**Kick-off: three-place filtration manifold with built-in pumps**

Water and beverage labs check samples by drawing them through a 47 mm membrane. Most do it with a separate vacuum pump and a flask that must be watched and emptied. We want a bench manifold with its own pumps that sends the filtrate straight to the sink. Plan for 1,000 a year.

**Use**
- Three stations run singly or together, each started and stopped by one press. After stopping, the membrane must lift off with forceps.
- Membranes are 47 mm across, 0.15 mm thick, 0.45 µm. 100 ml of clean water passes in 20 s or less.
- Each manifold ships with three marked vessels: a reusable one for 250 ml, a single-use one for 200 ml, and a covered single-use one for 100 ml that arrives with its membrane inside.
- The reusable vessel must also fit the labs' own flasks, which take No. 8 stoppers (41 to 33 mm over 25 mm) with a 12 mm stem. One station must accept the labs' own holders of that kind.

**Limits**
- With vessels fitted: 500 mm wide, 220 mm deep, 400 mm high, 8 kg.
- At least 25 mm free between neighbouring vessels and their handles, for gloved fingers.
- 40 N pressed down on any vessel's rim must neither tip nor bend anything.
- Routine hand forces stay under 50 N, buttons under 10 N.

**Surroundings**
- 5 to 40 °C, on a wet bench. No mains voltage there.
- A spilled sample must not reach the electrics, and an internal leak must run out where it is seen.
- Reusable vessel parts and everything they stand on come off without tools and are autoclaved at 121 °C. The fixed liquid path is flushed with disinfectant, and the outside is wiped with ethanol.
- The drain takes a hose of 8 mm bore.

The designer's answer:

**What the brief comes down to**

Each station needs 100 ml in 20 s, or 5 ml/s, through a wet membrane. Three together send 15 ml/s to one drain. The worst push is 40 N at the rim of the widest vessel. The hardest conflict is at the membrane: its edge must seal, yet it must come free as soon as the pump stops.

**1. Three stations in a row**

A triangle at the same 134 mm pitch needs 116 mm between rows, plus 85 mm for the halves of the vessels. That is 201 mm of the 220 allowed, with no room for a row of buttons in front. A row fits a housing 410 mm wide and 176 mm deep, with each button on a 39° slope below its station.

**2. One pump per station**

With one shared pump, a torn or badly laid membrane lets air in and takes the vacuum from the other two. I use three bought diaphragm pumps, each rated 1.2 l/min free and 85 kPa of vacuum. That is 20 ml/s before the membrane slows it, four times the need. They pump liquid, so no flask is needed.

**3. Letting the membrane go**

If the pump only stopped, its valves would hold the vacuum. 85 kPa on the 38 mm open area is 96 N, far too much for forceps. A 3/2 valve beside each pump therefore opens the station to air through a water-tight filter whenever the power is off. One latching button feeds both.

**4. A liquid path without traps**

The suction hose drops straight from the socket to the valve. From there all hoses run level, 30 mm above the bench. Two tees join the pumps to one drain barb of 4 mm bore, where 15 ml/s flows at 1.2 m/s. Its outer end has a 9.6 mm crest for the 8 mm hose.

**5. Heads that screw into common sockets**

Three vessels need three heads, but the sockets are alike: M18 x 1.5 above a 15 mm bore. A plain push fit could come out when a snapped-on vessel is pulled off, so the heads screw down on a shoulder. Two O-rings of 2 mm cord sit below the thread in a 1.65 mm gap, squeezed 17.5%, and keep the thread dry. Sockets and heads are 316 steel.

**6. The membrane seat**

Both steel seats are 47.4 mm across and 0.6 mm deep, round a porous 38 x 3 mm disc. A turned corner of R0.2 would leave only 47.0 mm of flat floor and no play, so the corner is finished with an end mill. Two flats, 22 mm from the axis, leave 1.5 mm of the membrane free for forceps.

**7. Clamping the reusable funnel**

A screwed joint would turn the gasket on the membrane and could wrinkle it. A loop lever pulls straight down instead. It turns on two pins in the funnel's foot and hooks under two pins in the base, 16 mm lower. It squeezes a 3.5 mm silicone ring by 0.7 mm, or 20%. The hooks stop 4° past dead centre. There the funnel stands 16 x (1 - cos 4°) = 0.04 mm higher than at dead centre, so the gasket holds the lever shut.

The base has a 12 mm stem in a silicone No. 8 stopper. The stopper sits in a steel cup, and the stem runs on into a bore that keeps the tall funnel upright.

**8. Single-use vessels**

These need no clamp. A thin skirt snaps three arcs of bead into a groove, and a sprung inner lip, moulded 0.3 mm too low, presses on the membrane's edge. Thermoforming gives a single wall and cannot form skirt and lip together, so both are injection moulded in PP, and the unit's clear cover in PS. The covered unit pushes onto a soft ring, and an O-ring seals its outlet.

**9. Housing and spills**

A moulded shell of this size needs a large tool for 1,000 a year. I fold one 1.5 mm steel sheet with seven bends and weld on 2 mm end walls. The upper rear wall overhangs the lower one by 22 mm. The air slots are in the underside of that overhang, the drain and power jack below it, all out of the way of spills. Fingers lift the housing there, so the slots' edges are broken by 0.4 mm. Nine slots in the base plate let leaks out under the pumps. The rear feet stand on ears, 33 mm behind the stations.

**10. Power**

A 24 V, 5 A desktop adapter lies away from the bench. Three pumps of 7 W and three valves of 2 W take 27 W. Each station draws 9 W / 24 V = 0.38 A through its own resettable fuse.

**How the pieces are made**

- Cover: laser cut and bent, one radius throughout, holes clear of the bends. End walls: laser cut, welded on. Both powder coated.
- Base plate: laser cut, powder coated. Pump bracket: laser cut, zinc plated.
- Sockets, heads, support base, funnel foot, drain barb: turned 316. The threads have reliefs, and the sockets a lead-in for the O-rings.
- Stem: sawn tube, butt welded to a stub of the same section.
- Funnel bowl: spun from 1 mm sheet, welded to its foot, polished, marks etched.
- Lever: laser cut and bent, its loop rolled.
- Stopper, lid, soft ring: compression moulded silicone. Socket seals: die-cut EPDM.
- Single-use vessels: injection moulded. Two side jaws free each skirt before its bead strips off the core.
- Distribution board: two-layer FR4, soldered.
- Bought: pumps, valves, buttons, hoses, clips, tees, O-rings, gasket, porous discs, rubber mounts, feet, power jack, grooved pins, wave washers, fasteners, membranes, pads, adapter.

**Order of assembly**

1. Press the clinch parts into the flat blanks, bend the cover, weld on the end walls, dress and coat.
2. Fit sockets with seals and suction hoses, then buttons, board, jack and drain barb.
3. On the bench, mount pumps, valves and drain hoses on the bracket and test for leaks.
4. Screw this module to the rear wall on its rubber mounts. Join hoses and plugs.
5. Screw on the base plate with its feet, then test flow and venting.
6. Screw in the heads and fit the vessels.

**Check against the brief**

- Three stations, singly or together, one press each: met by separate pumps, valves and latching buttons.
- Membrane lifts after stopping: vented by the valve; release to be tested.
- 47 mm membranes: met, 0.4 mm of play.
- 100 ml in 20 s: to be tested.
- Volumes: met. Marks reach 250, 200 and 100 ml, with room above each.
- No. 8 stoppers: met for the labs' flasks. For their own holders it is open: the 12 mm stem may end no more than 33 mm below the stopper. The buyer must tell us the longest stem in use, and a longer one needs a deeper cup.
- 8 mm drain hose: met.
- Size: met. 410 mm wide, 351 mm high, 181 mm deep, or 190 mm with the lid's tab turned to the rear.
- Mass: met, 6.7 kg without the adapter.
- Free space: met. 48 mm as set up, 37 mm at the nearest point of the lever's swing when it is turned straight at the cup.
- 40 N on a rim: to be tested. The steel funnel stands in a soft stopper and on a soft gasket. With a brim of 100 mm, a push on the cup's edge would lift the far side with 40 x (50 - 26) / 51 = 19 N, about half of what pulls the whole cup off. At the far side, twice as far from the tipping edge as a straight pull, half is enough, so the cup could come off. The brim is therefore 82 mm across, which cuts the lift to 40 x (41 - 26) / 51 = 12 N. Before release the cup must stay on in a test with 40 N there. This leaves only 1.75 mm of brim to pull the cup off by. The housing holds by calculation. With the load at the brim's edge, the top sheet sees (980 + 820) N·mm / 29 mm³ = 62 MPa. A foot ear under 60 N sees 60 x 10 / 16 = 38 MPa. Both are under half of the 140 MPa at which DC01 may begin to yield. The brim's rear edge is 8 mm behind the feet, so the 66 N weight need act only 5 mm ahead of them.
- Hand forces: to be tested. The highest estimates are about 38 N for pulling off the cup, 34 N for pushing on the covered unit, and 30 N each for seating the stopper and parting the unit. Pushing on the drain hose may take 60 N, but only at installation. The buttons are rated 5 N.
- Off without tools: not shown yet. The heads are made to unscrew by hand and the holder to pull out, but the torque is to be tested.
- 121 °C: met by the choice of steel, silicone (good to about 200 °C) and EPDM (about 150 °C if peroxide-cured, which the order must state). Ageing of the seals is to be tested.
- No mains at the bench: met, 24 V.
- 5 to 40 °C: to be tested, with all three pumps warming the housing.
- Spills and leaks: to be tested.
- Flushing and wiping: the path is 316, silicone, PP and EPDM; resistance to each lab's disinfectant is to be tested, and so is the powder coat's to ethanol.
- Tooling for the moulded vessels at this volume: not costed.

**Trade-offs I accept**

- Changing a head takes more than six turns.
- The sockets are our own pattern, so only the stopper station takes outside holders.
- Level hoses keep some liquid, so flushing matters.
- Play at the lever's pivots takes back about 0.1 mm of squeeze, and a harder gasket raises the force steeply. The ring must be ordered at 50 Shore A.
- Only friction holds the lever open.

design.py (build123d, millimetres) builds the pieces and their assembly, and ends with product, the parts list, where each made piece names the folder of its shop programs. Its other words: bodies: what moves as one, the first standing still; joins: how the copies of a body hold; joints: a tree, each at 0 in the pose drawn; holds_by: the pair that keeps a setting, or hand, or load; flexible: thin and springy; stops: copies that meet at the end of a range; followers: pushed along until they touch; order: each copy with the way it comes from, and how far; show: about six seconds of the product at work; prop: only held or worked on; bends: pressed aside as the other moves; in_place: wound, tied or threaded where it sits; carries: the load of its use; yearly: how many are made in a year; spec: the ratings, loads, sizes and flows of such a product; turn: leaves its place by turning; unit: two parts of one bought reducer or screw; harnesses: wires and cables with their ends, holds and runs, cut to length. Part 1 of 2:

FILE: design.py
"""Three-place filtration manifold with built-in pumps."""
from math import cos, radians, sin, tan

from build123d import *


# Housing: y runs back from the front wall, z up from the bench
LENGTH, DEPTH, TOP_Z, FRONT_Z, SLOPE = 410, 176, 128, 65, 39
STEP_Y, STEP_Z = 154, 44  # the upper rear wall overhangs the lower one
SHEET, PLATE, BEND_R, CORNER_R = 1.5, 2, 2, 1.5
FOOT_H, FOOT_WEB = 8, 2
FLOOR_Z = FOOT_H + PLATE
FLANGE = 20  # turned in under the front and rear walls
SLOPE_Y = (TOP_Z - FRONT_Z) / tan(radians(SLOPE))
PITCH, STATION_Y = 134, 130
STATIONS = LEFT, MIDDLE, RIGHT = -PITCH, 0, PITCH
M3_CLEAR, M4_CLEAR, CLINCH_D, STANDOFF_D, STANDOFF_H = 3.4, 4.5, 5.4, 4.2, 10
FOOT_X, EAR_W = 182, 24  # the rear feet stand on ears under the overhang
FEET = [(x, y) for x in (-FOOT_X, FOOT_X) for y in (25, DEPTH - 13)]
BASE_SCREWS = [(x, y) for x in (-150, 0, 150) for y in (12, STEP_Y - 12)]
VENT_L, VENT_W, VENT_PITCH = 40, 3, 8
VENT_COUNT, VENT_STEP, VENT_Y, VENT_CHAMFER = 7, VENT_L + VENT_PITCH, (STEP_Y + DEPTH - SHEET) / 2, 0.4  # the row under the overhang

# Buttons: 22 mm panel size
BUTTON_D, BEZEL_D, BEZEL_H, BUTTON_L, PLUNGER_D, PLUNGER_H, BUTTON_TRAVEL = 22, 25, 1.8, 30, 14.6, 6, 2.5
BUTTON_FORCE = 5  # N, the rated operating force of the sprung plunger

# Sockets, and the spigot that all three heads share
SOCKET_D, SOCKET_H, SOCKET_FLANGE_D, SOCKET_THREAD = 25, 14, 33, 20
SOCKET_BORE, SOCKET_TAIL, SOCKET_PITCH, SOCKET_RELIEF, SOCKET_FLATS, SPIGOT_L, WAY_D = 15, 17, 1.5, (-4.8, -2.3), 18, 24.5, 8
HEAD_THREAD, HEAD_THREAD_L, HEAD_RELIEF = 18, 9.5, 2.5  # M18 x 1.5, on the dry side of the O-rings
RING_BORE, RING_CORD, GROOVE_D, GROOVE_W, RINGS_Z = 11.5, 2, 11.7, 2.6, (-16, -20.5)
SEAL_BORE, SEAL_D, SEAL_T, SOCKET_STEP = 26, 32, 1, 0.8  # the step bears on the cover and sets the seal's squeeze
SOCKET_Z = TOP_Z + SOCKET_STEP
HEAD_Z = SOCKET_Z + SOCKET_H

# Membranes: 47 mm discs
DISC_D, SEAT_D, SEAT_DEPTH, OPEN_D, MEMBRANE_T = 47, 47.4, 0.6, 38, 0.15  # the seat's corner is square, so that the disc lies flat up to the wall
TABLE_D, SUPPORT_T, SUPPORT_BORE = 50, 3, OPEN_D + 0.3  # the seat lies on a raised table, round a porous disc
NOTCH_R, NOTCH_DEPTH = 22, 1.2  # two flats leave the membrane's edge free for forceps
LIP_D, LIP_SQUEEZE, SKIRT_PLAY, SKIRT_WALL, SKIRT_GAP = 39.2, 0.3, 0.4, 0.75, 0.4  # the foot of both plastic funnels

# Left station
STOPPER_TOP, STOPPER_END, STOPPER_H, STOPPER_OUT, STOPPER_GRIP = 41, 33, 25, 14, 0.4  # No. 8 stopper
STOPPER_CUP_D, STOPPER_CUP_H, STOPPER_SEAT = 41, 54, 16
STEM_D, STEM_WALL, STEM_L, STUB_L, STOPPER_BORE = 12, 1.5, 72, 5, 11
GUIDE_D, GUIDE_Z = 12.5, 10  # the stem runs on into a bore of the cup, which keeps the funnel upright
HOLDER_D, HOLDER_H, HOLDER_STEP = 56, 14, 10
GASKET_CORD, GASKET_SQUEEZE = 3.5, 0.7  # 90 N; the pivots' play gives 0.1 back
PIN_D, PIN_L, PIN_IN, PIN_Z, PIN_GAP = 5, 10, 6, 4, 16
FOOT_TOP, NECK_D, NECK_H, BOWL_HOLE = 24.5, 47, 5, 45
BOWL_D, BOWL_H, BOWL_T, BOWL_RIM_D = 78, 85, 1, 81
BOWL_MARKS = (23.7, 56.8)  # 100 and 250 ml, inside
LID_D, LID_H, LID_T, LID_PANEL_D, TAB_REACH, TAB_W, TAB_T, TAB_TURN = 88, 12.5, 2.5, 75, 60, 26, 4.5, -29
LEVER_T, LEVER_HALF, LEVER_BACK, LEVER_KNEE, LEVER_ANGLE, LOOP_R = 1.5, 29.3, -8, 17, 25, 20
LEVER_LOW, LEVER_BAND, LEVER_RAKE = -23, 13, 41
LEVER_TURN, LEVER_PAST, LEVER_OPEN = -35, 4, 52  # shut, the hooks stand 4 degrees past dead centre
LEVER_FREE = 2.5  # degrees that the loop is rolled further than it sits, so that the side plates press on the wave washers
LEVER_DIP = PIN_GAP * (1 - cos(radians(LEVER_PAST)))  # at dead centre the funnel stands this much lower than when shut
HOLDER_Z = 234
CLAMP_Z = HOLDER_H - SEAT_DEPTH + MEMBRANE_T
GASKET_TOP = CLAMP_Z + GASKET_CORD - GASKET_SQUEEZE
BOWL_Z = HOLDER_Z + FOOT_TOP + NECK_H
PIVOT_Z = HOLDER_Z + PIN_Z + PIN_GAP

# Middle station
CUP_HEAD_H, CUP_RIM_D, CUP_RIM_Z = 25, 56, 14
SNAP_Z, SNAP_W, SNAP_BEAD, SNAP_ARC = 18, 2.5, 0.6, 45  # SNAP_Z is the groove's upper edge
CUP_H, CUP_LOW_D, CUP_TOP_D, CUP_BRIM_D, CUP_WALL, CUP_NECK, CUP_KNEE, CUP_STEP = 78.5, 69.5, 78.5, 82, 1, 16, 18.5, 71  # a push on a wider brim could tip the cup off
CUP_MARKS = (28, 41, 53.4, 65.2)  # 50, 100, 150 and 200 ml
CUP_SEAT_Z = CUP_HEAD_H - SEAT_DEPTH
CUP_LIP_Z = CUP_SEAT_Z + MEMBRANE_T - LIP_SQUEEZE - CUP_RIM_Z

# Right station
UNIT_D, UNIT_WALL, UNIT_DISC_Z, UNIT_RING_D, UNIT_RING_H, UNIT_RING_STEP, BOSS_Z = 53, 1.2, 9.5, 45, 5, 3, 24
UNIT_BORE = UNIT_D - 2 * UNIT_WALL
OUTLET_RING, OUTLET_GROOVE_D, OUTLET_GROOVE = (7, 1.5), 9.9, (BOSS_Z - 3.6, BOSS_Z - 1.5)  # an O-ring in the boss seals on the unit's outlet
UNIT_BASE_H, UNIT_FLANGE_D, UNIT_SEAT_Z, UNIT_OUTLET_Z, PAD_D, PAD_T = 18, 64, 22.5, 5, 37, 0.8
UNIT_SNAP_Z, UNIT_BEAD, UNIT_ARC = 20, 0.5, 15
CYLINDER_H, CYLINDER_LOW_D, CYLINDER_TOP_D, CYLINDER_KNEE, COLLAR_D, COLLAR_H, UNIT_COVER_D = 48.5, 59.5, 61.5, 7.5, 64.5, 4.5, 66
COVER_RIB, CYLINDER_MARKS = 0.4, (24.5, 42.7)  # 50 and 100 ml
UNIT_Z = HEAD_Z + UNIT_DISC_Z + UNIT_RING_STEP
CYLINDER_Z = UNIT_Z + UNIT_BASE_H
CYLINDER_LIP_Z = UNIT_SEAT_Z + MEMBRANE_T - LIP_SQUEEZE - UNIT_BASE_H

# Pump module. All its hoses lie level, just inside the open bottom, so that none is a trap
HOSE_BORE, HOSE_D, HOSE_R, BARB_L, BARB_BORE, DRAIN_HOSE = 6, 12, 30, 14, 4, 8
LINE_Y, LINE_Z, TEE_ROOT = 54, 30, 10
MOUNT_D, MOUNT_L = 15, 20
MOUNTS = [(x - 15, z) for x in STATIONS for z in (58, 86)]
BRACKET_X, BRACKET_Y, BRACKET_Z = (-197, 168), DEPTH - SHEET - MOUNT_L, (49, 95)
PUMP_W, PUMP_BACK, PUMP_FOOT, MOTOR_D, MOTOR_L, PORT_X, PORT_Y, PORT_BOSS = 31, 16, 5, 28, 46, 8, -32, 3
PUMP_X, PUMP_Y, PUMP_Z = -48, BRACKET_Y - PLATE - PUMP_FOOT - PUMP_W, LINE_Z - PORT_Y
PUMPS = [x + PUMP_X for x in STATIONS]
VALVE_W, VALVE_OUT, VALVE_BACK, COIL_H = 20, PUMP_X + PORT_X + 2 * HOSE_R, BRACKET_Y - PLATE - STATION_Y, 32
PUMP_HOLES, VALVE_HOLES, TAPPED = [(-9, -6), (9, 10)], [(VALVE_OUT - 5, 25), (VALVE_OUT + 5, 37)], 8
MODULE_SCREWS = [(x - u, PUMP_Z + v) for x in PUMPS for u, v in PUMP_HOLES] + [(x + u, LINE_Z + v) for x in STATIONS for u, v in VALVE_HOLES]
TIE_SLOTS = [x + u for x in STATIONS for u in (-28, 26)]
DRAIN_X, DRAIN_THREAD, DRAIN_PITCH, DRAIN_RELIEF, DRAIN_AF, DRAIN_HEX, DRAIN_TAIL, DRAIN_BARB = 180, 12, 1, 2, 17, 4, 10, 18
PORT_ROOT, VALVE_ROOT, SOCKET_ROOT, DRAIN_ROOT = PUMP_Y - PORT_BOSS, VALVE_W / 2 + PORT_BOSS, SOCKET_Z - SOCKET_TAIL, STEP_Y - SHEET - DRAIN_HEX

# Electrics: 24 V only, from a bought desktop adapter of 5 A that lies away from the wet bench
JACK_X, JACK_D = 50, 8
BOARD_Y, BOARD_Z, BOARD_L, BOARD_W, BOARD_T, BOARD_CORNER = 112, 82, 100, 50, 1.6, 2  # on the right wall, above the hoses
BOARD_HOLES = [(x, y) for x in (-45, 45) for y in (-20, 20)]
TIE_H = 4.5

ON_FLOOR = (Align.CENTER, Align.CENTER, Align.MIN)
HANGING = (Align.CENTER, Align.CENTER, Align.MAX)
SLOPE_PLANE = Plane((0, SLOPE_Y / 2, (FRONT_Z + TOP_Z) / 2), (1, 0, 0), (0, -sin(radians(SLOPE)), cos(radians(SLOPE))))
REAR_PLANE = Plane((0, DEPTH, 0), (1, 0, 0), (0, -1, 0))  # x and z as in the product; its normal points inward


def shape(points, plane=Plane.XY):
    """A polygon; a third number rounds that corner."""
    with BuildSketch(plane) as s:
        Polygon(*[p[:2] for p in points], align=None)
        for x, y, r in (p for p in points if len(p) == 3):
            fillet(s.vertices().sort_by_distance((x, y, 0))[0], r)
    return s.sketch


def profile(points):
    """The half section of a round piece, from (diameter, z) points."""
    return shape([(d / 2, *rest) for d, *rest in points], Plane.XZ)


def band(inner, outer, z0, z1):
    """The half section of a ring or groove."""
    return profile([(inner, z0), (outer, z0), (outer, z1), (inner, z1)])


def barb(z, way, hose=HOSE_BORE, length=BARB_L):
    """Profile points of a hose barb, from its root at z to its tip."""
    return [(d, z + way * s) for d, s in ((hose, 0), (hose, length - 5), (hose * 1.2, length - 5), (hose * 1.2, length - 4.5), (hose - 0.4, length))]


def flats(reach, z0, z1):
    """What two flats at y = +-reach take away."""
    with BuildPart() as p:
        with Locations((0, reach, z0)):
            Box(60, 10, z1 - z0, align=(Align.CENTER, Align.MIN, Align.MIN))
        mirror(about=Plane.XZ)
    return p.part


def folded(line, thickness, radii, plane=Plane.XY):
    """The section of a bent sheet, from the corners of its middle line."""
    with BuildSketch(plane) as s:
        with BuildLine():
            FilletPolyline(*line, radius=radii)
        trace(line_width=thickness)
    return s.sketch


# ---------------------------------------------------------------- housing
def cover_line():
    """The middle of the cover's sheet, as (y, z) from the front flange round to the rear one."""
    h = SHEET / 2
    return [(FLANGE, FLOOR_Z + h), (h, FLOOR_Z + h), (h, FRONT_Z - h * tan(radians(45 - SLOPE / 2))),
            (SLOPE_Y + h * tan(radians(SLOPE / 2)), TOP_Z - h), (DEPTH - h, TOP_Z - h), (DEPTH - h, STEP_Z + h),
            (STEP_Y - h, STEP_Z + h), (STEP_Y - h, FLOOR_Z + h), (STEP_Y - FLANGE, FLOOR_Z + h)]


def make_cover():
    with BuildPart() as p:
        extrude(folded(cover_line(), SHEET, BEND_R + SHEET / 2, Plane.YZ), LENGTH / 2 - PLATE, both=True)
        with BuildSketch(Plane.XY.offset(TOP_Z).shift_origin((0, STATION_Y, TOP_Z))):
            with GridLocations(PITCH, 0, 3, 1):
                Circle(SOCKET_THREAD / 2 + 0.3)
            Rectangle(LENGTH, SOCKET_FLATS + 0.4, mode=Mode.INTERSECT)  # keeps the sockets from turning
        extrude(amount=-SHEET, mode=Mode.SUBTRACT)
        with BuildSketch(SLOPE_PLANE):
            with GridLocations(PITCH, 0, 3, 1):
                Circle(BUTTON_D / 2 + 0.2)
        extrude(amount=-SHEET, mode=Mode.SUBTRACT)
        with BuildSketch(REAR_PLANE):  # pump mounts
            with Locations(*MOUNTS):
                Circle(M4_CLEAR / 2)
        extrude(amount=SHEET, mode=Mode.SUBTRACT)
        with BuildSketch(Plane.XY.offset(STEP_Z)):  # vents, drain and jack lie under the overhang, out of the way of spills
            with Locations((0, VENT_Y)), GridLocations(VENT_STEP, 0, VENT_COUNT, 1):
                SlotOverall(VENT_L, VENT_W)
        extrude(amount=SHEET, mode=Mode.SUBTRACT)
        chamfer(p.edges(Select.LAST).group_by(Axis.Z)[0], VENT_CHAMFER)  # fingers lift the housing here
        with BuildSketch(REAR_PLANE.offset(DEPTH - STEP_Y)):
            for x, d in ((DRAIN_X, DRAIN_THREAD), (JACK_X, JACK_D)):
                with Locations((x, LINE_Z)):
                    Circle(d / 2 + 0.2)
        extrude(amount=SHEET, mode=Mode.SUBTRACT)
        with BuildSketch(Plane.XY.offset(FLOOR_Z)):
            with Locations(*BASE_SCREWS):
                Circle(CLINCH_D / 2)
        extrude(amount=SHEET, mode=Mode.SUBTRACT)
    return p.part


def end_outline(side):
    """An end wall seen from outside; side is -1 for the left one."""
    corners = [(0, FLOOR_Z), (0, FRONT_Z), (SLOPE_Y, TOP_Z), (DEPTH, TOP_Z), (DEPTH, STEP_Z), (STEP_Y, STEP_Z), (STEP_Y, FLOOR_Z)]
    with BuildSketch() as s:
        add(shape([(side * y, z, BEND_R if (y, z) == (STEP_Y, STEP_Z) else BEND_R + SHEET) for y, z in corners[::-side]]))
        if side > 0:  # the board's standoffs
            with Locations((BOARD_Y, BOARD_Z)), Locations(*BOARD_HOLES):
                Circle(STANDOFF_D / 2, mode=Mode.SUBTRACT)
    return s.sketch


def make_end_wall(side):
    with BuildPart() as p:
        extrude(end_outline(side), PLATE, dir=(0, 0, 1))
        fillet(p.faces().sort_by(Axis.Z)[-1].outer_wire().edges(), CORNER_R)
    return p.part


def make_left_wall():
    return make_end_wall(-1)


def make_right_wall():
    return make_end_wall(1)


def make_base_plate():
    with BuildPart() as p:
        with BuildSketch():
            with Locations((0, STEP_Y / 2)):
                RectangleRounded(LENGTH - 2 * PLATE, STEP_Y - PLATE, 2)
            with Locations((-FOOT_X, STEP_Y), (FOOT_X, STEP_Y)):
                RectangleRounded(EAR_W, 2 * (DEPTH - STEP_Y) - PLATE, 8)
            with Locations(*FEET):
                Circle(CLINCH_D / 2, mode=Mode.SUBTRACT)
            with Locations(*BASE_SCREWS[::2]):
                Circle(M4_CLEAR / 2, mode=Mode.SUBTRACT)
            with Locations(*BASE_SCREWS[1::2]):  # slots take up the cover's bends
                SlotOverall(M4_CLEAR + 3, M4_CLEAR, rotation=90, mode=Mode.SUBTRACT)
            with Locations((PUMP_X + PORT_X, PORT_ROOT - VENT_PITCH)), GridLocations(PITCH, VENT_PITCH, 3, 3):  # under the pumps: air in, leaks out
                SlotOverall(VENT_L, VENT_W, mode=Mode.SUBTRACT)
        extrude(amount=PLATE)
    return p.part


def make_pump_bracket():
    (left, right), (low, high) = BRACKET_X, BRACKET_Z
    with BuildPart() as p:
        with BuildSketch():
            with Locations(((left + right) / 2, (low + high) / 2)):
                RectangleRounded(right - left, high - low, 3)
            for places, d in ((MOUNTS, M4_CLEAR), (MODULE_SCREWS, M3_CLEAR)):
                with Locations(*places):
                    Circle(d / 2, mode=Mode.SUBTRACT)
            with Locations(*[(x, high - 6) for x in TIE_SLOTS]):
                SlotOverall(6, 3, mode=Mode.SUBTRACT)
        extrude(amount=PLATE)
    return p.part


# ---------------------------------------------------------------- sockets and heads
def make_socket():
    minor, relief = HEAD_THREAD - SOCKET_PITCH, SOCKET_H - HEAD_THREAD_L - HEAD_RELIEF
    with BuildPart() as p:
        revolve(profile([
            (HEAD_THREAD, SOCKET_H), (SOCKET_D - 1.6, SOCKET_H), (SOCKET_D, SOCKET_H - 0.8), (SOCKET_D, 5), (SOCKET_D + 2, 4.6),
            (SOCKET_FLANGE_D, 2), (SOCKET_FLANGE_D, 0), (SEAL_BORE, 0), (SEAL_BORE, -SOCKET_STEP),
            (SOCKET_THREAD, -SOCKET_STEP), (SOCKET_THREAD, 1.2 - SOCKET_TAIL), (SOCKET_THREAD - 2.4, -SOCKET_TAIL),
            *barb(-SOCKET_TAIL, -1), (BARB_BORE, -SOCKET_TAIL - BARB_L), (BARB_BORE, SOCKET_H - SPIGOT_L - 4.3), (SOCKET_BORE, SOCKET_H - SPIGOT_L - 1),
            (SOCKET_BORE, relief - 2), (minor, relief), (HEAD_THREAD, relief)]), Axis.Z)
        revolve(band(minor, HEAD_THREAD + 0.4, relief, relief + HEAD_RELIEF), Axis.Z, mode=Mode.SUBTRACT)  # thread reliefs
        revolve(band(SOCKET_THREAD - 2.2, SOCKET_THREAD, *SOCKET_RELIEF), Axis.Z, mode=Mode.SUBTRACT)
        add(flats(SOCKET_FLATS / 2, -SOCKET_TAIL, -SOCKET_STEP), mode=Mode.SUBTRACT)
    return p.part


def make_head(points):
    """A head on the common spigot. Its points run from the neck, out and over the top, to the passage."""
    d = SOCKET_BORE - 0.1
    with BuildPart() as p:
        revolve(profile([(WAY_D, -SPIGOT_L), (d - 1, -SPIGOT_L), (d, 1.2 - SPIGOT_L), (d, -HEAD_THREAD_L), (HEAD_THREAD - 2, -HEAD_THREAD_L),
                         (HEAD_THREAD, 1 - HEAD_THREAD_L), (HEAD_THREAD, 0), (SOCKET_D - 4, 0), (SOCKET_D, 3), *points]), Axis.Z)
        revolve(band(HEAD_THREAD - 2.2, HEAD_THREAD, -HEAD_RELIEF, 0), Axis.Z, mode=Mode.SUBTRACT)
        for z in RINGS_Z:
            revolve(band(GROOVE_D, d, z - GROOVE_W / 2, z + GROOVE_W / 2), Axis.Z, mode=Mode.SUBTRACT)
    return p.part


def table(h, way):
    """Profile points of a steel table whose rim is at h: the seat for a 47 mm membrane, the porous disc's recess, and a cone down to the passage."""
    seat, shelf = h - SEAT_DEPTH, h - SEAT_DEPTH - SUPPORT_T
    return [(TABLE_D, h - 1.5), (TABLE_D - 1, h), (SEAT_D, h), (SEAT_D, seat), (SUPPORT_BORE, seat), (SUPPORT_BORE, shelf), (OPEN_D - 2.5, shelf), (way, shelf - 3.5)]


def notches(seat):
    return flats(NOTCH_R, seat - NOTCH_DEPTH, seat + SEAT_DEPTH)


def stopper_d(below_top):
    return STOPPER_TOP - (STOPPER_TOP - STOPPER_END) * below_top / STOPPER_H


def make_stopper_cup():
    d, h, seat = STOPPER_CUP_D, STOPPER_CUP_H, STOPPER_SEAT
    mouth, end = (stopper_d(STOPPER_OUT + s) - STOPPER_GRIP for s in (0, seat))  # seat for a No. 8 stopper
    return make_head([(SOCKET_D, 20.5), (d, 28.5, 2), (d, h - 0.8), (d - 1.6, h), (mouth + 1, h), (mouth - 0.2, h - 0.6),
                      (end, h - seat), (GUIDE_D, h - seat - 0.3 * (end - GUIDE_D)), (GUIDE_D, GUIDE_Z), (WAY_D, GUIDE_Z - 0.3 * (GUIDE_D - WAY_D))])


def make_cup_head():
    with BuildPart() as p:
        add(make_head([(SOCKET_D, 4), (CUP_RIM_D - 2, 8.5), (CUP_RIM_D, 9.5), (CUP_RIM_D, CUP_RIM_Z - 0.8), (CUP_RIM_D - 1.6, CUP_RIM_Z),
                       (TABLE_D, CUP_RIM_Z), *table(CUP_HEAD_H, WAY_D)]))
        revolve(band(TABLE_D - 1, TABLE_D, SNAP_Z - SNAP_W, SNAP_Z), Axis.Z, mode=Mode.SUBTRACT)  # takes the cup's bead
        add(notches(CUP_SEAT_Z), mode=Mode.SUBTRACT)
    return p.part


def make_unit_head():
    low, high, guide = UNIT_DISC_Z, UNIT_DISC_Z + UNIT_RING_H, UNIT_BORE - 0.5
    with BuildPart() as p:
        add(make_head([(SOCKET_D, 3.5), (UNIT_D - 1.6, 3.5), (UNIT_D, 4.3), (UNIT_D, low - 0.4), (UNIT_D - 0.8, low), (guide, low),
                       (guide, high + 2), (guide - 1, high + 2.5), (14, high + 3), (13, BOSS_Z), (WAY_D + 1, BOSS_Z), (WAY_D, BOSS_Z - 0.5)]))
        revolve(band(UNIT_RING_D, guide, low, high), Axis.Z, mode=Mode.SUBTRACT)
        revolve(band(WAY_D, OUTLET_GROOVE_D, *OUTLET_GROOVE), Axis.Z, mode=Mode.SUBTRACT)
    return p.part


def make_washer(bore, outside, thickness):
    with BuildPart() as p:
        revolve(band(bore, outside, 0, thickness), Axis.Z)
    return p.part


def make_socket_seal():
    return make_washer(SEAL_BORE, SEAL_D, SEAL_T)


# ---------------------------------------------------------------- steel funnel
def make_stopper():
    with BuildPart() as p:
        revolve(profile([(STOPPER_BORE, 0), (STOPPER_END, 0, 0.8), (STOPPER_TOP, STOPPER_H, 0.8), (STOPPER_BORE, STOPPER_H, 0.8)]), Axis.Z)
    return p.part


def make_stem():
    return make_washer(STEM_D - 2 * STEM_WALL, STEM_D, STEM_L)


def pin_holes(z):
    """Two blind holes for grooved pins, opposite each other, with the drill's point."""
    floor = HOLDER_D / 2 - PIN_IN - 0.5
    with BuildPart() as p:
        revolve(shape([(0, floor - 0.3 * PIN_D), (PIN_D / 2, floor), (PIN_D / 2, HOLDER_D), (0, HOLDER_D)], Plane.XY.offset(z)), Axis((0, 0, z), (0, 1, 0)))
        mirror(about=Plane.XZ)
    return p.part


def make_support_base():
    d, step, bore = HOLDER_D, HOLDER_STEP, STEM_D - 2 * STEM_WALL
    with BuildPart() as p:
        revolve(profile([(bore, -STUB_L), (STEM_D, -STUB_L), (STEM_D, 0, 1),  # a stub of the stem's section, for a butt weld
                         (d - 1.6, 0), (d, 0.8), (d, step - 0.3), (d - 0.6, step), (TABLE_D, step), *table(HOLDER_H, bore)]), Axis.Z)
        add([pin_holes(PIN_Z), notches(HOLDER_H - SEAT_DEPTH)], mode=Mode.SUBTRACT)
    return p.part


def make_funnel_foot():
    d, low, face, top = HOLDER_D, HOLDER_STEP + 0.4, HOLDER_H + 0.4, FOOT_TOP + NECK_H
    skirt, recess, pilot = TABLE_D + 0.2, OPEN_D + 2 * GASKET_CORD - 0.5, BOWL_HOLE - 0.1
    with BuildPart() as p:
        revolve(profile([
            (OPEN_D, GASKET_TOP), (recess, GASKET_TOP), (recess, face),  # grips the gasket, which presses the membrane's edge
            (skirt, face), (skirt, low + 0.6), (skirt + 1.2, low), (d - 0.6, low), (d, low + 0.3), (d, FOOT_TOP - 1), (d - 2, FOOT_TOP), (NECK_D, FOOT_TOP, 2), (NECK_D, top),
            (pilot, top), (pilot, top + BOWL_T), (pilot - 2, top + BOWL_T), (OPEN_D, FOOT_TOP - 1)]), Axis.Z)  # the pilot centres the bowl and ends flush inside it
        add(pin_holes(PIN_Z + PIN_GAP), mode=Mode.SUBTRACT)
    return p.part


BOWL_LINE = [(BOWL_HOLE / 2, BOWL_T / 2), (NECK_D / 2 + 1, BOWL_T / 2), ((BOWL_D - BOWL_T) / 2, 16), ((BOWL_D - BOWL_T) / 2, BOWL_H - 2.4), (BOWL_RIM_D / 2 - 0.35, BOWL_H - 0.35)]
BOWL_RADII = (3, 18, 3)


def make_funnel_bowl():
    with BuildPart() as p:
        revolve(folded(BOWL_LINE, BOWL_T, BOWL_RADII, Plane.XZ), Axis.Z)
        for z in BOWL_MARKS:
            revolve(band(BOWL_D - 3 * BOWL_T, BOWL_D - 2 * BOWL_T + 0.1, z - 0.3, z + 0.3), Axis.Z, 60, mode=Mode.SUBTRACT)
    return p.part


def make_lid():
    roof, bead = LID_H - LID_T, BOWL_RIM_D - 0.6
    with BuildPart() as p:
        with BuildSketch():
            with Locations((TAB_REACH / 2, 0)):
                RectangleRounded(TAB_REACH, TAB_W, 4)
        extrude(amount=TAB_T)
        fillet(p.faces().sort_by(Axis.Z)[-1].edges(), 1.2)
        Hole(LID_D / 2 - 2)
        revolve(profile([(0, LID_H - 0.4), (LID_PANEL_D, LID_H - 0.4), (LID_PANEL_D + 1, LID_H), (LID_D - 5.5, LID_H, 3), (LID_D, LID_H - 4.5, 4), (LID_D, 0, 1),
                         (LID_D - 4, 0), (bead, 6), (bead, roof - 2), (BOWL_RIM_D + 0.2, roof - 0.8), (BOWL_RIM_D + 0.2, roof), (0, roof)]), Axis.Z)
        with Locations((-BOWL_RIM_D / 2 - 0.3, 0, 0)):  # lets air in past the rim
            Box(6, 3, roof + 0.3, align=(Align.MIN, Align.CENTER, Align.MIN), mode=Mode.SUBTRACT)
    return p.part


LEVER_APEX = LEVER_KNEE + LEVER_HALF / tan(radians(LEVER_ANGLE))
LEVER_LINE = [(LEVER_BACK, -LEVER_HALF), (LEVER_KNEE, -LEVER_HALF), (LEVER_APEX, 0), (LEVER_KNEE, LEVER_HALF), (LEVER_BACK, LEVER_HALF)]
LEVER_RADII = (BEND_R + LEVER_T / 2, LOOP_R, BEND_R + LEVER_T / 2)
LEVER_REACH = LEVER_APEX - LOOP_R / sin(radians(LEVER_ANGLE)) + LOOP_R
LEVER_WAIST, PIVOT_HOLE = 30, PIN_D + 0.2


def lever_side(waist, end):
    """A side plate about its pivot. The slot's lower edge is the ramp; its end is the stop."""
    top, ramp, stop = LEVER_LOW + LEVER_BAND, -PIN_GAP * cos(radians(LEVER_PAST)) - PIN_D / 2, PIN_GAP * sin(radians(LEVER_PAST)) + PIN_D / 2
    return [(LEVER_BACK, LEVER_LOW, 1), (end, LEVER_LOW), (end, top), (waist, top, 10),
            (LEVER_BACK, top + (LEVER_WAIST - LEVER_BACK) * tan(radians(LEVER_RAKE)), 12),
            (LEVER_BACK, top, 1), (stop, top, 5.5), (stop, ramp, PIN_D / 2), (LEVER_BACK, ramp, 1.5)]


def make_lever():
    with BuildPart() as p:
        extrude(folded(LEVER_LINE, LEVER_T, LEVER_RADII), -LEVER_LOW + 1, both=True)
        extrude(shape(lever_side(LEVER_WAIST, LEVER_APEX), Plane.XZ), HOLDER_D, both=True, mode=Mode.INTERSECT)
        with Locations(Plane.XZ):
            Hole(PIVOT_HOLE / 2)
    return p.part


# ---------------------------------------------------------------- plastic funnels
def lip(bore, tip, rise, t):
    """Profile points of the sprung lip that presses the membrane's edge, drawn as moulded: from its root, round the tip and back."""
    return [(bore, tip + rise + t), (LIP_D, tip + t), (LIP_D, tip), (LIP_D + 0.8, tip), (bore - 1.2, tip + rise - 0.2), (bore, tip + rise - 1)]


def beads(bore, edge, height, arc, lead):
    """A snap bead in three arcs, between which the skirt gives. Their ramps bear under the groove's edge and draw the lip down."""
    crest = edge - 0.2
    with BuildPart() as p:
        with PolarLocations(0, 3, -arc / 2):
            add(revolve(profile([(bore + 0.3, crest + 2 * height + 0.3), (bore - 2 * height, crest), (bore + 0.3, crest - lead)]), Axis.Z, arc, mode=Mode.PRIVATE))
    return p.part


def marks(heights, low, high):
    """Volume marks on a wall that runs from low to high, each (diameter, z)."""
    with BuildPart() as p:
        for z in heights:
            d = low[0] + (high[0] - low[0]) * (z - low[1]) / (high[1] - low[1])
            revolve(profile([(d - 0.4, z - 0.6), (d + 0.35, z), (d + 0.35, z + 0.3), (d - 0.4, z + 0.9)]), Axis.Z, 20)
    return p.part


def make_cup_funnel():
    w, bore, knee, step, under = CUP_WALL, TABLE_D + SKIRT_PLAY, CUP_KNEE, CUP_STEP, CUP_TOP_D - 1
    with BuildPart() as p:
        revolve(profile([
            (bore + 0.5, SKIRT_GAP), (bore + 2 * SKIRT_WALL, SKIRT_GAP),  # clear of the head's rim, so that the bead draws the lip down
            (bore + 2 * SKIRT_WALL + 0.3, CUP_NECK, 0.5), (CUP_LOW_D, knee, 4), (under, step), (under + 0.7, step + 0.5),
            (CUP_TOP_D, CUP_H - w, 0.5), (CUP_BRIM_D, CUP_H - w), (CUP_BRIM_D, CUP_H), (CUP_TOP_D - 2 * w, CUP_H, 1.5),
            (under + 0.7 - 2 * w, step + 0.8), (under - 2 * w, step + 0.3), (CUP_LOW_D - 2 * w, knee + 0.8, 3), (bore + 0.1, CUP_NECK + 0.8, 1.2),
            *lip(bore - 0.1, CUP_LIP_Z, 1.6, 0.45), (bore + 0.1, SKIRT_GAP + 0.6)]), Axis.Z)
        add([beads(bore, SNAP_Z - CUP_RIM_Z, SNAP_BEAD, SNAP_ARC, 2.6), marks(CUP_MARKS, (CUP_LOW_D, knee), (under, step))])
    return p.part


def make_unit_ring():
    bore, grip = UNIT_RING_D - 0.4, UNIT_BORE + 0.3
    with BuildPart() as p:
        revolve(profile([(bore, 0), (UNIT_D - 1, 0), (UNIT_D - 1, UNIT_RING_STEP), (grip, UNIT_RING_STEP),
                         (grip, UNIT_RING_H - 0.6), (UNIT_BORE - 0.6, UNIT_RING_H), (bore, UNIT_RING_H)]), Axis.Z)
        with Locations((0, UNIT_BORE / 2 - 0.8, UNIT_RING_STEP - 0.8)):  # vents the dry room under the unit
            Box(3, 3, UNIT_RING_H, align=(Align.CENTER, Align.MIN, Align.MIN), mode=Mode.SUBTRACT)
    return p.part


def make_unit_base():
    w, h, seat, outlet = UNIT_WALL, UNIT_BASE_H, UNIT_SEAT_Z, WAY_D - 0.3
    rim, pad = seat + SEAT_DEPTH, seat - PAD_T
    with BuildPart() as p:
        revolve(profile([
            (UNIT_BORE + 0.4, 0), (UNIT_D, 0), (UNIT_D + 0.3, h - w, 0.5), (UNIT_FLANGE_D, h - w), (UNIT_FLANGE_D, h),
            (UNIT_D - 0.8, h), (UNIT_D - 0.8, UNIT_SNAP_Z), (UNIT_D, UNIT_SNAP_Z), (UNIT_D, seat - 1), (SEAT_D + 2, rim),  # the groove takes the cylinder's bead
            (SEAT_D, rim), (SEAT_D, seat), (PAD_D + 0.6, seat), (PAD_D + 0.6, pad - 0.4),  # hard seat for a 47 mm membrane; the pad lies sunk inside it
            (outlet - 2 * w, pad - 1.4), (outlet - 2 * w - 0.3, UNIT_OUTLET_Z), (outlet - 1.1, UNIT_OUTLET_Z), (outlet - 0.3, UNIT_OUTLET_Z + 1.2), (outlet, pad - 1.4 - w, 0.4),
            (PAD_D + 2.4, pad - 0.4 - w), (PAD_D + 3.4, seat - w), (UNIT_BORE - 0.4, seat - w, 0.4), (UNIT_BORE, 0.5)]), Axis.Z)
        add(revolve(band(PAD_D + 2, UNIT_BORE + 1, pad - 0.4 - w, seat - 1), Axis.Z, mode=Mode.PRIVATE) & flats(NOTCH_R - w, 0, seat))  # floors of the notches
        add(notches(seat), mode=Mode.SUBTRACT)
        for start, turn, root in ((4, 0, 1.8), (11, 15, 1.4)):  # long and short ribs carry the pad
            rib = shape([(start, pad), (start, pad - root), (PAD_D / 2 + 0.6, pad - 0.8), (PAD_D / 2 + 0.6, pad)], Plane.XZ)
            with PolarLocations(0, 12, turn):
                add(extrude(rib, 0.4, both=True, mode=Mode.PRIVATE))
    return p.part


def make_unit_cylinder():
    w, h, bore, knee = CUP_WALL, CYLINDER_H, UNIT_D + SKIRT_PLAY, CYLINDER_KNEE
    with BuildPart() as p:
        revolve(profile([
            (bore + 0.1, SKIRT_GAP), (bore + 2 * SKIRT_WALL, SKIRT_GAP), (bore + 2 * SKIRT_WALL + 0.1, knee - 2.5), (CYLINDER_LOW_D, knee, 4),
            (CYLINDER_TOP_D, h - COLLAR_H), (COLLAR_D, h - COLLAR_H), (COLLAR_D, h),
            (COLLAR_D - 2 * UNIT_WALL, h), (COLLAR_D - 2 * UNIT_WALL, h - 3.2), (CYLINDER_TOP_D - 2 * w, h - 3.8), (CYLINDER_LOW_D - 2 * w, knee + 0.6, 2.8),
            *lip(bore, CYLINDER_LIP_Z, 1.9, 0.5)]), Axis.Z)
        add([beads(bore, UNIT_SNAP_Z - UNIT_BASE_H, UNIT_BEAD, UNIT_ARC, 1.3), marks(CYLINDER_MARKS, (CYLINDER_LOW_D, knee), (CYLINDER_TOP_D, h - COLLAR_H))])
    return p.part


def make_unit_cover():
    w, plug, dish = UNIT_WALL, COLLAR_D - 2 * UNIT_WALL - 0.4, 42
    with BuildPart() as p:
        revolve(profile([(0, w - 1), (dish - 2, w - 1, 0.5), (dish, w), (UNIT_COVER_D, w, 0.6), (UNIT_COVER_D, 0), (plug, 0), (plug - 0.4, -3),
                         (plug - 2, -3), (plug - 2, 0, 0.4), (dish + 1, 0, 0.5), (dish - 1, -1), (0, -1)]), Axis.Z)
        with PolarLocations(0, 3, 60):  # it rests on three ribs, so that air comes in
            add(revolve(band(plug - 1, COLLAR_D, -COVER_RIB, 0), Axis.Z, 4, mode=Mode.PRIVATE))
    return p.part


# ---------------------------------------------------------------- drain
def make_drain_barb():
    end = DRAIN_TAIL + DRAIN_BARB
    with BuildPart() as p:
        revolve(profile([(BARB_BORE, -DRAIN_HEX - BARB_L), *barb(-DRAIN_HEX, -1)[::-1], (DRAIN_THREAD, -DRAIN_HEX), (DRAIN_THREAD, DRAIN_TAIL - 0.7),
                         (DRAIN_THREAD - 1.4, DRAIN_TAIL), *barb(DRAIN_TAIL, 1, DRAIN_HOSE, DRAIN_BARB), (BARB_BORE, end)]), Axis.Z)  # for 8 mm hose
        with BuildSketch():
            RegularPolygon(DRAIN_AF / 2, 6, major_radius=False)
            Circle(BARB_BORE / 2, mode=Mode.SUBTRACT)
        extrude(amount=-DRAIN_HEX)
        revolve(band(DRAIN_THREAD - 1.5, DRAIN_THREAD, 0, DRAIN_RELIEF), Axis.Z, mode=Mode.SUBTRACT)  # thread relief
    return p.part


def make_board():
    with BuildPart() as p:
        with BuildSketch():
            RectangleRounded(BOARD_L, BOARD_W, BOARD_CORNER)
            with Locations(*BOARD_HOLES):
                Circle(1.6, mode=Mode.SUBTRACT)
        extrude(amount=BOARD_T)
    return p.part


# ---------------------------------------------------------------- bought parts
def make_hose(*legs):
    """Hose from the origin along +z; a straight length, then (angle, straight length) for a bend toward +x."""
    with BuildPart() as p:
        with BuildLine(Plane.XZ) as path:
            run = Line((0, 0), (0, legs[0]))
            if legs[1:]:
                bend = CenterArc((HOSE_R, legs[0]), HOSE_R, 180, -legs[1])
                Line(bend @ 1, bend @ 1 + (bend % 1) * legs[2])
        with BuildSketch():
            Circle(HOSE_D / 2)
            Circle(HOSE_BORE / 2, mode=Mode.SUBTRACT)
        sweep(path=path.wire())
    return p.part


def make_clip():
    """A spring band 0.5 thick, as it sits on the hose. Its two crossing tabs are drawn as one loop."""
    with BuildPart() as p:
        with BuildSketch():
            for strip, mode in ((0.5, Mode.ADD), (0, Mode.SUBTRACT)):
                Circle(HOSE_D / 2 - 0.45 + strip, mode=mode)
                with Locations((0, HOSE_D / 2 + 1)):
                    Rectangle(2.5 + 2 * strip, 5 + 2 * strip, mode=mode)
        extrude(amount=3, both=True)
    return p.part


def port(root, boss=10):
    """A barb along +z, on a boss that ends at root."""
    return revolve(profile([(0, 0), (boss, 0), (boss, root), *barb(root, 1), (0, root + BARB_L)]), Axis.Z)


def make_tee():
    leg = port(TEE_ROOT, 7.5)
    with BuildPart() as p:
        with Locations(Rot(Y=-90), Rot(Y=90), Rot(X=-90)):
            add(leg)
            Cylinder(BARB_BORE / 2, TEE_ROOT + BARB_L, align=ON_FLOOR, mode=Mode.SUBTRACT)
    return p.part


def make_pump():
    """Motor and ports point along -z. Eccentric, diaphragm and valves stay undrawn."""
    leg = Rot(X=180) * port(PORT_BOSS)
    with BuildPart() as p:
        with Locations((0, PUMP_BACK, 0)):
            Box(PUMP_W, PUMP_BACK - PORT_Y + 16, PUMP_W, align=(Align.CENTER, Align.MAX, Align.MIN))
            fillet(p.edges().filter_by(Axis.Y), 2)
            Box(PUMP_W - 4, PUMP_W - 4, PUMP_W + PUMP_FOOT, align=(Align.CENTER, Align.MAX, Align.MIN))
        Cylinder(MOTOR_D / 2, MOTOR_L, align=HANGING)
        with Locations((0, 0, -MOTOR_L)):
            Cylinder(4.5, 2, align=HANGING)
        with Locations((0, PORT_Y, PUMP_W / 2)):
            Cylinder(12, 5, rotation=(90, 0, 0), mode=Mode.SUBTRACT)
        with Locations((-PORT_X, PORT_Y), (PORT_X, PORT_Y)):
            add(leg)
            Cylinder(BARB_BORE / 2, 2 * (PORT_BOSS + BARB_L), mode=Mode.SUBTRACT)
        with Locations(Plane.XY.offset(PUMP_W + PUMP_FOOT)), Locations(*PUMP_HOLES):
            Hole(1.5, TAPPED)
    return p.part


def make_valve():
    """Powered with its pump, it joins the upper barb to the front one. Unpowered, it opens the upper barb to the air,
    through the water-tight filter on its coil, and so frees the membrane. Armature and seats stay undrawn."""
    w, leg = VALVE_W, Pos(0, 0, VALVE_W / 2) * port(PORT_BOSS)
    with BuildPart() as p:
        with Locations((VALVE_OUT / 2, 0, 0)):
            Box(VALVE_OUT + w, w, w)
            Cylinder(BARB_BORE / 2 + 0.5, VALVE_OUT + 6, rotation=(0, 90, 0), mode=Mode.SUBTRACT)
        with Locations((VALVE_OUT, 0, w / 2)):
            add(revolve(profile([(0, 0), (w - 1, 0), (w - 1, COIL_H), (6, COIL_H), (6, COIL_H + 4), (16, COIL_H + 4), (16, COIL_H + 9, 2), (0, COIL_H + 9)]), Axis.Z, mode=Mode.PRIVATE))
            with Locations((0, 0, COIL_H)):
                Box(w, VALVE_BACK, 22, align=(Align.CENTER, Align.MIN, Align.MAX))
        with Locations(Location(), Pos(VALVE_OUT, 0, 0) * Rot(X=90)):
            add(leg)
            Cylinder(BARB_BORE / 2, VALVE_ROOT + BARB_L, align=ON_FLOOR, mode=Mode.SUBTRACT)
        with Locations(Plane.XZ.offset(-VALVE_BACK)), Locations(*VALVE_HOLES):
            Cylinder(1.5, TAPPED, align=ON_FLOOR, mode=Mode.SUBTRACT)
    return p.part


def make_mount():
    with BuildPart() as p:
        Cylinder(MOUNT_D / 2, MOUNT_L, align=ON_FLOOR)
        with Locations((0, 0, 0), (0, 0, MOUNT_L)):
            Cylinder(2, 12, mode=Mode.SUBTRACT)
    return p.part


def make_button_body():
    with BuildPart() as p:
        revolve(profile([(0, -BUTTON_L), (19, -BUTTON_L), (19, -16), (BUTTON_D, -16), (BUTTON_D, 0), (BEZEL_D, 0), (BEZEL_D, 0.6), (20, BEZEL_H),
                         (17, BEZEL_H), (17, BEZEL_H - 0.8), (PLUNGER_D + 0.2, BEZEL_H - 0.8),  # ring light
                         (PLUNGER_D + 0.2, BEZEL_H - PLUNGER_H - BUTTON_TRAVEL), (0, BEZEL_H - PLUNGER_H - BUTTON_TRAVEL)]), Axis.Z)
    return p.part


def make_button_plunger():
    with BuildPart() as p:
        Cylinder(PLUNGER_D / 2, PLUNGER_H, align=HANGING)
        with BuildSketch():  # the lit window
            Circle(4.4)
            Circle(3.4, mode=Mode.SUBTRACT)
            with Locations((0, 3)):
                Rectangle(3.6, 4, mode=Mode.SUBTRACT)
                SlotOverall(5, 1, rotation=90)
        extrude(amount=-0.3, mode=Mode.SUBTRACT)
    return p.part


def make_jack():
    with BuildPart() as p:
        revolve(profile([(0, -13), (6.5, -13), (6.5, -8), (JACK_D, -8), (JACK_D, 0), (10, 0), (10, 2), (5.6, 2), (5.6, -7), (2, -7), (2, 1), (0, 1)]), Axis.Z)
    return p.part


def make_standoff():
    """Its closed end lies flush with the wall's outside, under the paint. The hexagon head that sinks into the sheet stays undrawn."""
    with BuildPart() as p:
        Cylinder(STANDOFF_D / 2, STANDOFF_H, align=HANGING)
        Hole(1.5, 6)
    return p.part


def make_tie_mount():
    with BuildPart() as p:
        Box(19, 19, 1.5, align=ON_FLOOR)
        Box(8, 7, TIE_H, align=ON_FLOOR)
        with Locations((0, 0, 1.5)):
            Box(4, 7, TIE_H - 2.7, align=ON_FLOOR, mode=Mode.SUBTRACT)
    return p.part


def make_foot():
    """Its screw bears on a moulded-in steel washer, which stays undrawn."""
    with BuildPart() as p:
        revolve(profile([(9, 0), (17.5, 0, 2), (20, FOOT_H), (4.2, FOOT_H), (4.2, FOOT_H - FOOT_WEB), (9, FOOT_H - FOOT_WEB)]), Axis.Z)
    return p.part


def make_screw(d, head, height, length):
    with BuildPart() as p:
        revolve(profile([(0, -length), (d, -length), (d, 0), (head, 0), (head, height, height * 0.55), (0, height)]), Axis.Z)
        with Locations((0, 0, height)), PolarLocations(0, 2, angular_range=180):
            Box(d, 0.2 * d, height, mode=Mode.SUBTRACT)
    return p.part


def make_nut(d, flats, height):
    with BuildPart() as p:
        with BuildSketch():
            RegularPolygon(flats / 2, 6, major_radius=False)
            Circle(d / 2, mode=Mode.SUBTRACT)
        extrude(amount=height)
    return p.part


def make_clinch_nut():
    with BuildPart() as p:
        revolve(profile([(4, -0.9), (CLINCH_D, -0.9), (CLINCH_D, 0), (7.9, 0), (7.9, 2), (4, 2)]), Axis.Z)
    return p.part


def make_rod(d, length):
    with BuildPart() as p:
        Cylinder(d / 2, length, align=ON_FLOOR)
    return p.part


def make_pin():
    """The three swaged ridges on its inner half are drawn as a cone."""
    with BuildPart() as p:
        revolve(profile([(0, 0), (PIN_D - 1, 0), (PIN_D, 0.5), (PIN_D + 0.1, PIN_L / 2), (PIN_D, PIN_L / 2), (PIN_D, PIN_L, 1.2), (0, PIN_L)]), Axis.Z)
    return p.part


def make_o_ring(bore, cord):
    with BuildPart() as p:
        Torus((bore + cord) / 2, cord / 2)
    return p.part


# ---------------------------------------------------------------- places
def station(x, z, turn=0):
    return Pos(x, STATION_Y, z) * Rot(Z=turn)


def level(x, y, way):
    """A place on the level of the hoses: z along way, y down."""
    return Plane((x, y, LINE_Z), Vector(BELOW).cross(Vector(way)), way).location


UP, BELOW, FRONT, REAR, EAST, WEST = [0, 0, 1], [0, 0, -1], [0, -1, 0], [0, 1, 0], [1, 0, 0], [-1, 0, 0]
DOWN, FORWARD, BACKWARD = Rot(X=180), Rot(X=90), Rot(X=-90)
BUTTONS = [SLOPE_PLANE.location * Pos(x, 0, 0) for x in STATIONS]
PUMP_PLACES = [Plane((x, PUMP_Y, PUMP_Z), WEST, REAR).location for x in PUMPS]
VALVES = [station(x, LINE_Z) for x in STATIONS]
TEES = [x - PORT_X for x in PUMPS[1:]]
HOLDER = station(LEFT, HOLDER_Z, LEVER_TURN)
LEVER = station(LEFT, PIVOT_Z, LEVER_TURN) * Rot(Y=LEVER_PAST)
LID = station(LEFT, BOWL_Z + BOWL_H + LID_T - LID_H, TAB_TURN)
DRAIN = Pos(DRAIN_X, STEP_Y - SHEET, LINE_Z) * BACKWARD
JACK = Pos(JACK_X, STEP_Y, LINE_Z) * BACKWARD
BOARD = Plane((LENGTH / 2 - STANDOFF_H, BOARD_Y, BOARD_Z), REAR, WEST).location
TIES = [SLOPE_PLANE.location * Pos(x, 30, -SHEET) * DOWN for x in (LEFT + 40, MIDDLE - 30, MIDDLE + 40, RIGHT - 30, RIGHT + 30)]  # x along the wires
# The root of each barb, z toward its tip, with the copy that has it and the hose that goes on it
BARBS = [
    *[(station(x, SOCKET_ROOT) * DOWN, f"Socket-{n}", f"Suction hose-{n}") for n, x in enumerate(STATIONS, 1)],
    *[(station(x, LINE_Z + VALVE_ROOT, 180), f"Vent valve-{n}", f"Suction hose-{n}") for n, x in enumerate(STATIONS, 1)],
    *[(level(x + VALVE_OUT, STATION_Y - VALVE_ROOT, FRONT), f"Vent valve-{n}", f"Inlet hose-{n}") for n, x in enumerate(STATIONS, 1)],
    *[(level(x + PORT_X, PORT_ROOT, FRONT), f"Pump-{n}", f"Inlet hose-{n}") for n, x in enumerate(PUMPS, 1)],
    *[(level(x - PORT_X, PORT_ROOT, FRONT), f"Pump-{n + 1}", f"Branch hose-{n}") for n, x in enumerate(PUMPS[1:], 1)],
    *[(level(x, LINE_Y + TEE_ROOT, REAR), f"Tee-{n}", f"Branch hose-{n}") for n, x in enumerate(TEES, 1)],
    (level(TEES[0] - TEE_ROOT, LINE_Y, WEST), "Tee-1", "Outlet hose-1"), (level(PUMPS[0] - PORT_X, PORT_ROOT, FRONT), "Pump-1", "Outlet hose-1"),
    (level(TEES[0] + TEE_ROOT, LINE_Y, EAST), "Tee-1", "Middle hose-1"), (level(TEES[1] - TEE_ROOT, LINE_Y, WEST), "Tee-2", "Middle hose-1"),
    (level(DRAIN_X, DRAIN_ROOT, FRONT), "Drain barb-1", "Drain hose-1"), (level(TEES[1] + TEE_ROOT, LINE_Y, EAST), "Tee-2", "Drain hose-1")]
STARTS = {hose: place for place, _, hose in reversed(BARBS)}  # each hose is drawn from the first of its barbs

if __name__ == "__main__":
    socket, seal, o_ring, pump, valve, tee, mount = make_socket(), make_socket_seal(), make_o_ring(RING_BORE, RING_CORD), make_pump(), make_valve(), make_tee(), make_mount()

    m4, clinch, foot, clip = make_screw(4, 8, 3.1, 6), make_clinch_nut(), make_foot(), make_clip()
    m3_short, m3 = (make_screw(3, 5.6, 2.4, length) for length in (6, 8))
    button, plunger, button_nut, socket_nut = make_button_body(), make_button_plunger(), make_nut(BUTTON_D, 25, 3), make_nut(SOCKET_THREAD, 30, 10)
    standoff, tie_mount, pin, washer = make_standoff(), make_tie_mount(), make_pin(), make_washer(5.3, 10, 0.5)
    membrane, support = make_rod(DISC_D, MEMBRANE_T), make_rod(OPEN_D, SUPPORT_T)
    suction_hose, branch_hose = make_hose(SOCKET_ROOT - LINE_Z - VALVE_ROOT), make_hose(PORT_ROOT - LINE_Y - TEE_ROOT)
    inlet_hose = make_hose(STATION_Y - VALVE_ROOT - PORT_ROOT + BARB_L + 1, 180, BARB_L + 1)
    assembly = Compound(children=[
        Location() * make_cover(),  # Cover-1
        Pos(PLATE - LENGTH / 2, 0, 0) * Rot(Z=-90) * FORWARD * make_left_wall(),  # Left wall-1
        Pos(LENGTH / 2 - PLATE, 0, 0) * Rot(Z=90) * FORWARD * make_right_wall(),  # Right wall-1
        Pos(0, 0, FOOT_H) * make_base_plate(),  # Base plate-1
        *[Pos(x, y, FLOOR_Z + SHEET) * clinch for x, y in BASE_SCREWS],  # Clinch nut
        *[Pos(x, y, FLOOR_Z) * clinch for x, y in FEET],  # Clinch nut
        *[Pos(x, y, 0) * foot for x, y in FEET],  # Foot
        *[Pos(x, y, FOOT_H) * DOWN * m4 for x, y in BASE_SCREWS],  # Base screw
        *[Pos(x, y, FOOT_H - FOOT_WEB) * DOWN * m4 for x, y in FEET],  # Foot screw
        *[place * button for place in BUTTONS],  # Button
        *[place * Pos(0, 0, BEZEL_H) * plunger for place in BUTTONS],  # Button plunger
        *[place * Pos(0, 0, -SHEET) * DOWN * button_nut for place in BUTTONS],  # Button nut
        *[station(x, TOP_Z) * seal for x in STATIONS],  # Socket seal
        *[station(x, SOCKET_Z) * socket for x in STATIONS],  # Socket
        *[station(x, TOP_Z - SHEET) * DOWN * socket_nut for x in STATIONS],  # Socket nut
        Pos(0, BRACKET_Y, 0) * FORWARD * make_pump_bracket(),  # Pump bracket-1
        *[place * pump for place in PUMP_PLACES],  # Pump
        *[place * valve for place in VALVES],  # Vent valve
        *[Pos(x, BRACKET_Y, z) * BACKWARD * m3 for x, z in MODULE_SCREWS],  # Pump screw, thread lock
        *[Pos(x, BRACKET_Y, z) * BACKWARD * mount for x, z in MOUNTS],  # Rubber mount
        *[Pos(x, BRACKET_Y - PLATE, z) * FORWARD * m4 for x, z in MOUNTS],  # Bracket screw, thread lock
        *[Pos(x, DEPTH, z) * BACKWARD * m4 for x, z in MOUNTS],  # Mount screw, thread lock
        *[Pos(x, LINE_Y, LINE_Z) * tee for x in TEES],  # Tee
        DRAIN * make_drain_barb(),  # Drain barb-1
        DRAIN * Pos(0, 0, SHEET) * make_nut(DRAIN_THREAD, 18, 6),  # Drain nut-1
        *[STARTS[f"Suction hose-{n}"] * suction_hose for n in (1, 2, 3)],  # Suction hose
        *[STARTS[f"Inlet hose-{n}"] * inlet_hose for n in (1, 2, 3)],  # Inlet hose
        *[STARTS[f"Branch hose-{n}"] * branch_hose for n in (1, 2)],  # Branch hose
        STARTS["Outlet hose-1"] * make_hose(PITCH - TEE_ROOT - HOSE_R, 90, PORT_ROOT - LINE_Y - HOSE_R),  # Outlet hose-1
        STARTS["Middle hose-1"] * make_hose(PITCH - 2 * TEE_ROOT),  # Middle hose-1
        STARTS["Drain hose-1"] * make_hose(DRAIN_ROOT - LINE_Y - HOSE_R, 90, DRAIN_X - TEES[1] - TEE_ROOT - HOSE_R),  # Drain hose-1
        *[place * Pos(0, 0, 5) * clip for place, _, _ in BARBS],  # Hose clip
        JACK * make_jack(),  # Power jack-1
        JACK * Pos(0, 0, -SHEET) * DOWN * make_nut(JACK_D, 13, 4),  # Jack nut-1
        *[BOARD * Pos(x, y, 0) * standoff for x, y in BOARD_HOLES],  # Standoff
        BOARD * make_board(),  # Board-1
        *[BOARD * Pos(x, y, BOARD_T) * m3_short for x, y in BOARD_HOLES],  # Deck screw
        *[place * tie_mount for place in TIES],  # Tie mount
        *[station(x, HEAD_Z + z) * o_ring for x in STATIONS for z in RINGS_Z],  # O-ring
        station(LEFT, HEAD_Z) * make_stopper_cup(),  # Stopper cup-1
        station(LEFT, HEAD_Z + STOPPER_CUP_H + STOPPER_OUT - STOPPER_H) * make_stopper(),  # Stopper-1
        HOLDER * Pos(0, 0, -STUB_L - STEM_L) * make_stem(),  # Stem-1
        HOLDER * make_support_base(),  # Support base-1
        *[HOLDER * Pos(0, 0, z) * turn * Pos(0, 0, HOLDER_D / 2 - PIN_IN) * pin for z in (PIN_Z, PIN_Z + PIN_GAP) for turn in (FORWARD, BACKWARD)],  # Pin
        *[LEVER * turn * Pos(0, 0, HOLDER_D / 2) * washer for turn in (FORWARD, BACKWARD)],  # Wave washer
        HOLDER * Pos(0, 0, CLAMP_Z + GASKET_CORD / 2) * make_o_ring(OPEN_D, GASKET_CORD),  # Gasket-1
        HOLDER * Pos(0, 0, HOLDER_H - SEAT_DEPTH - SUPPORT_T) * support,  # Support disc-1
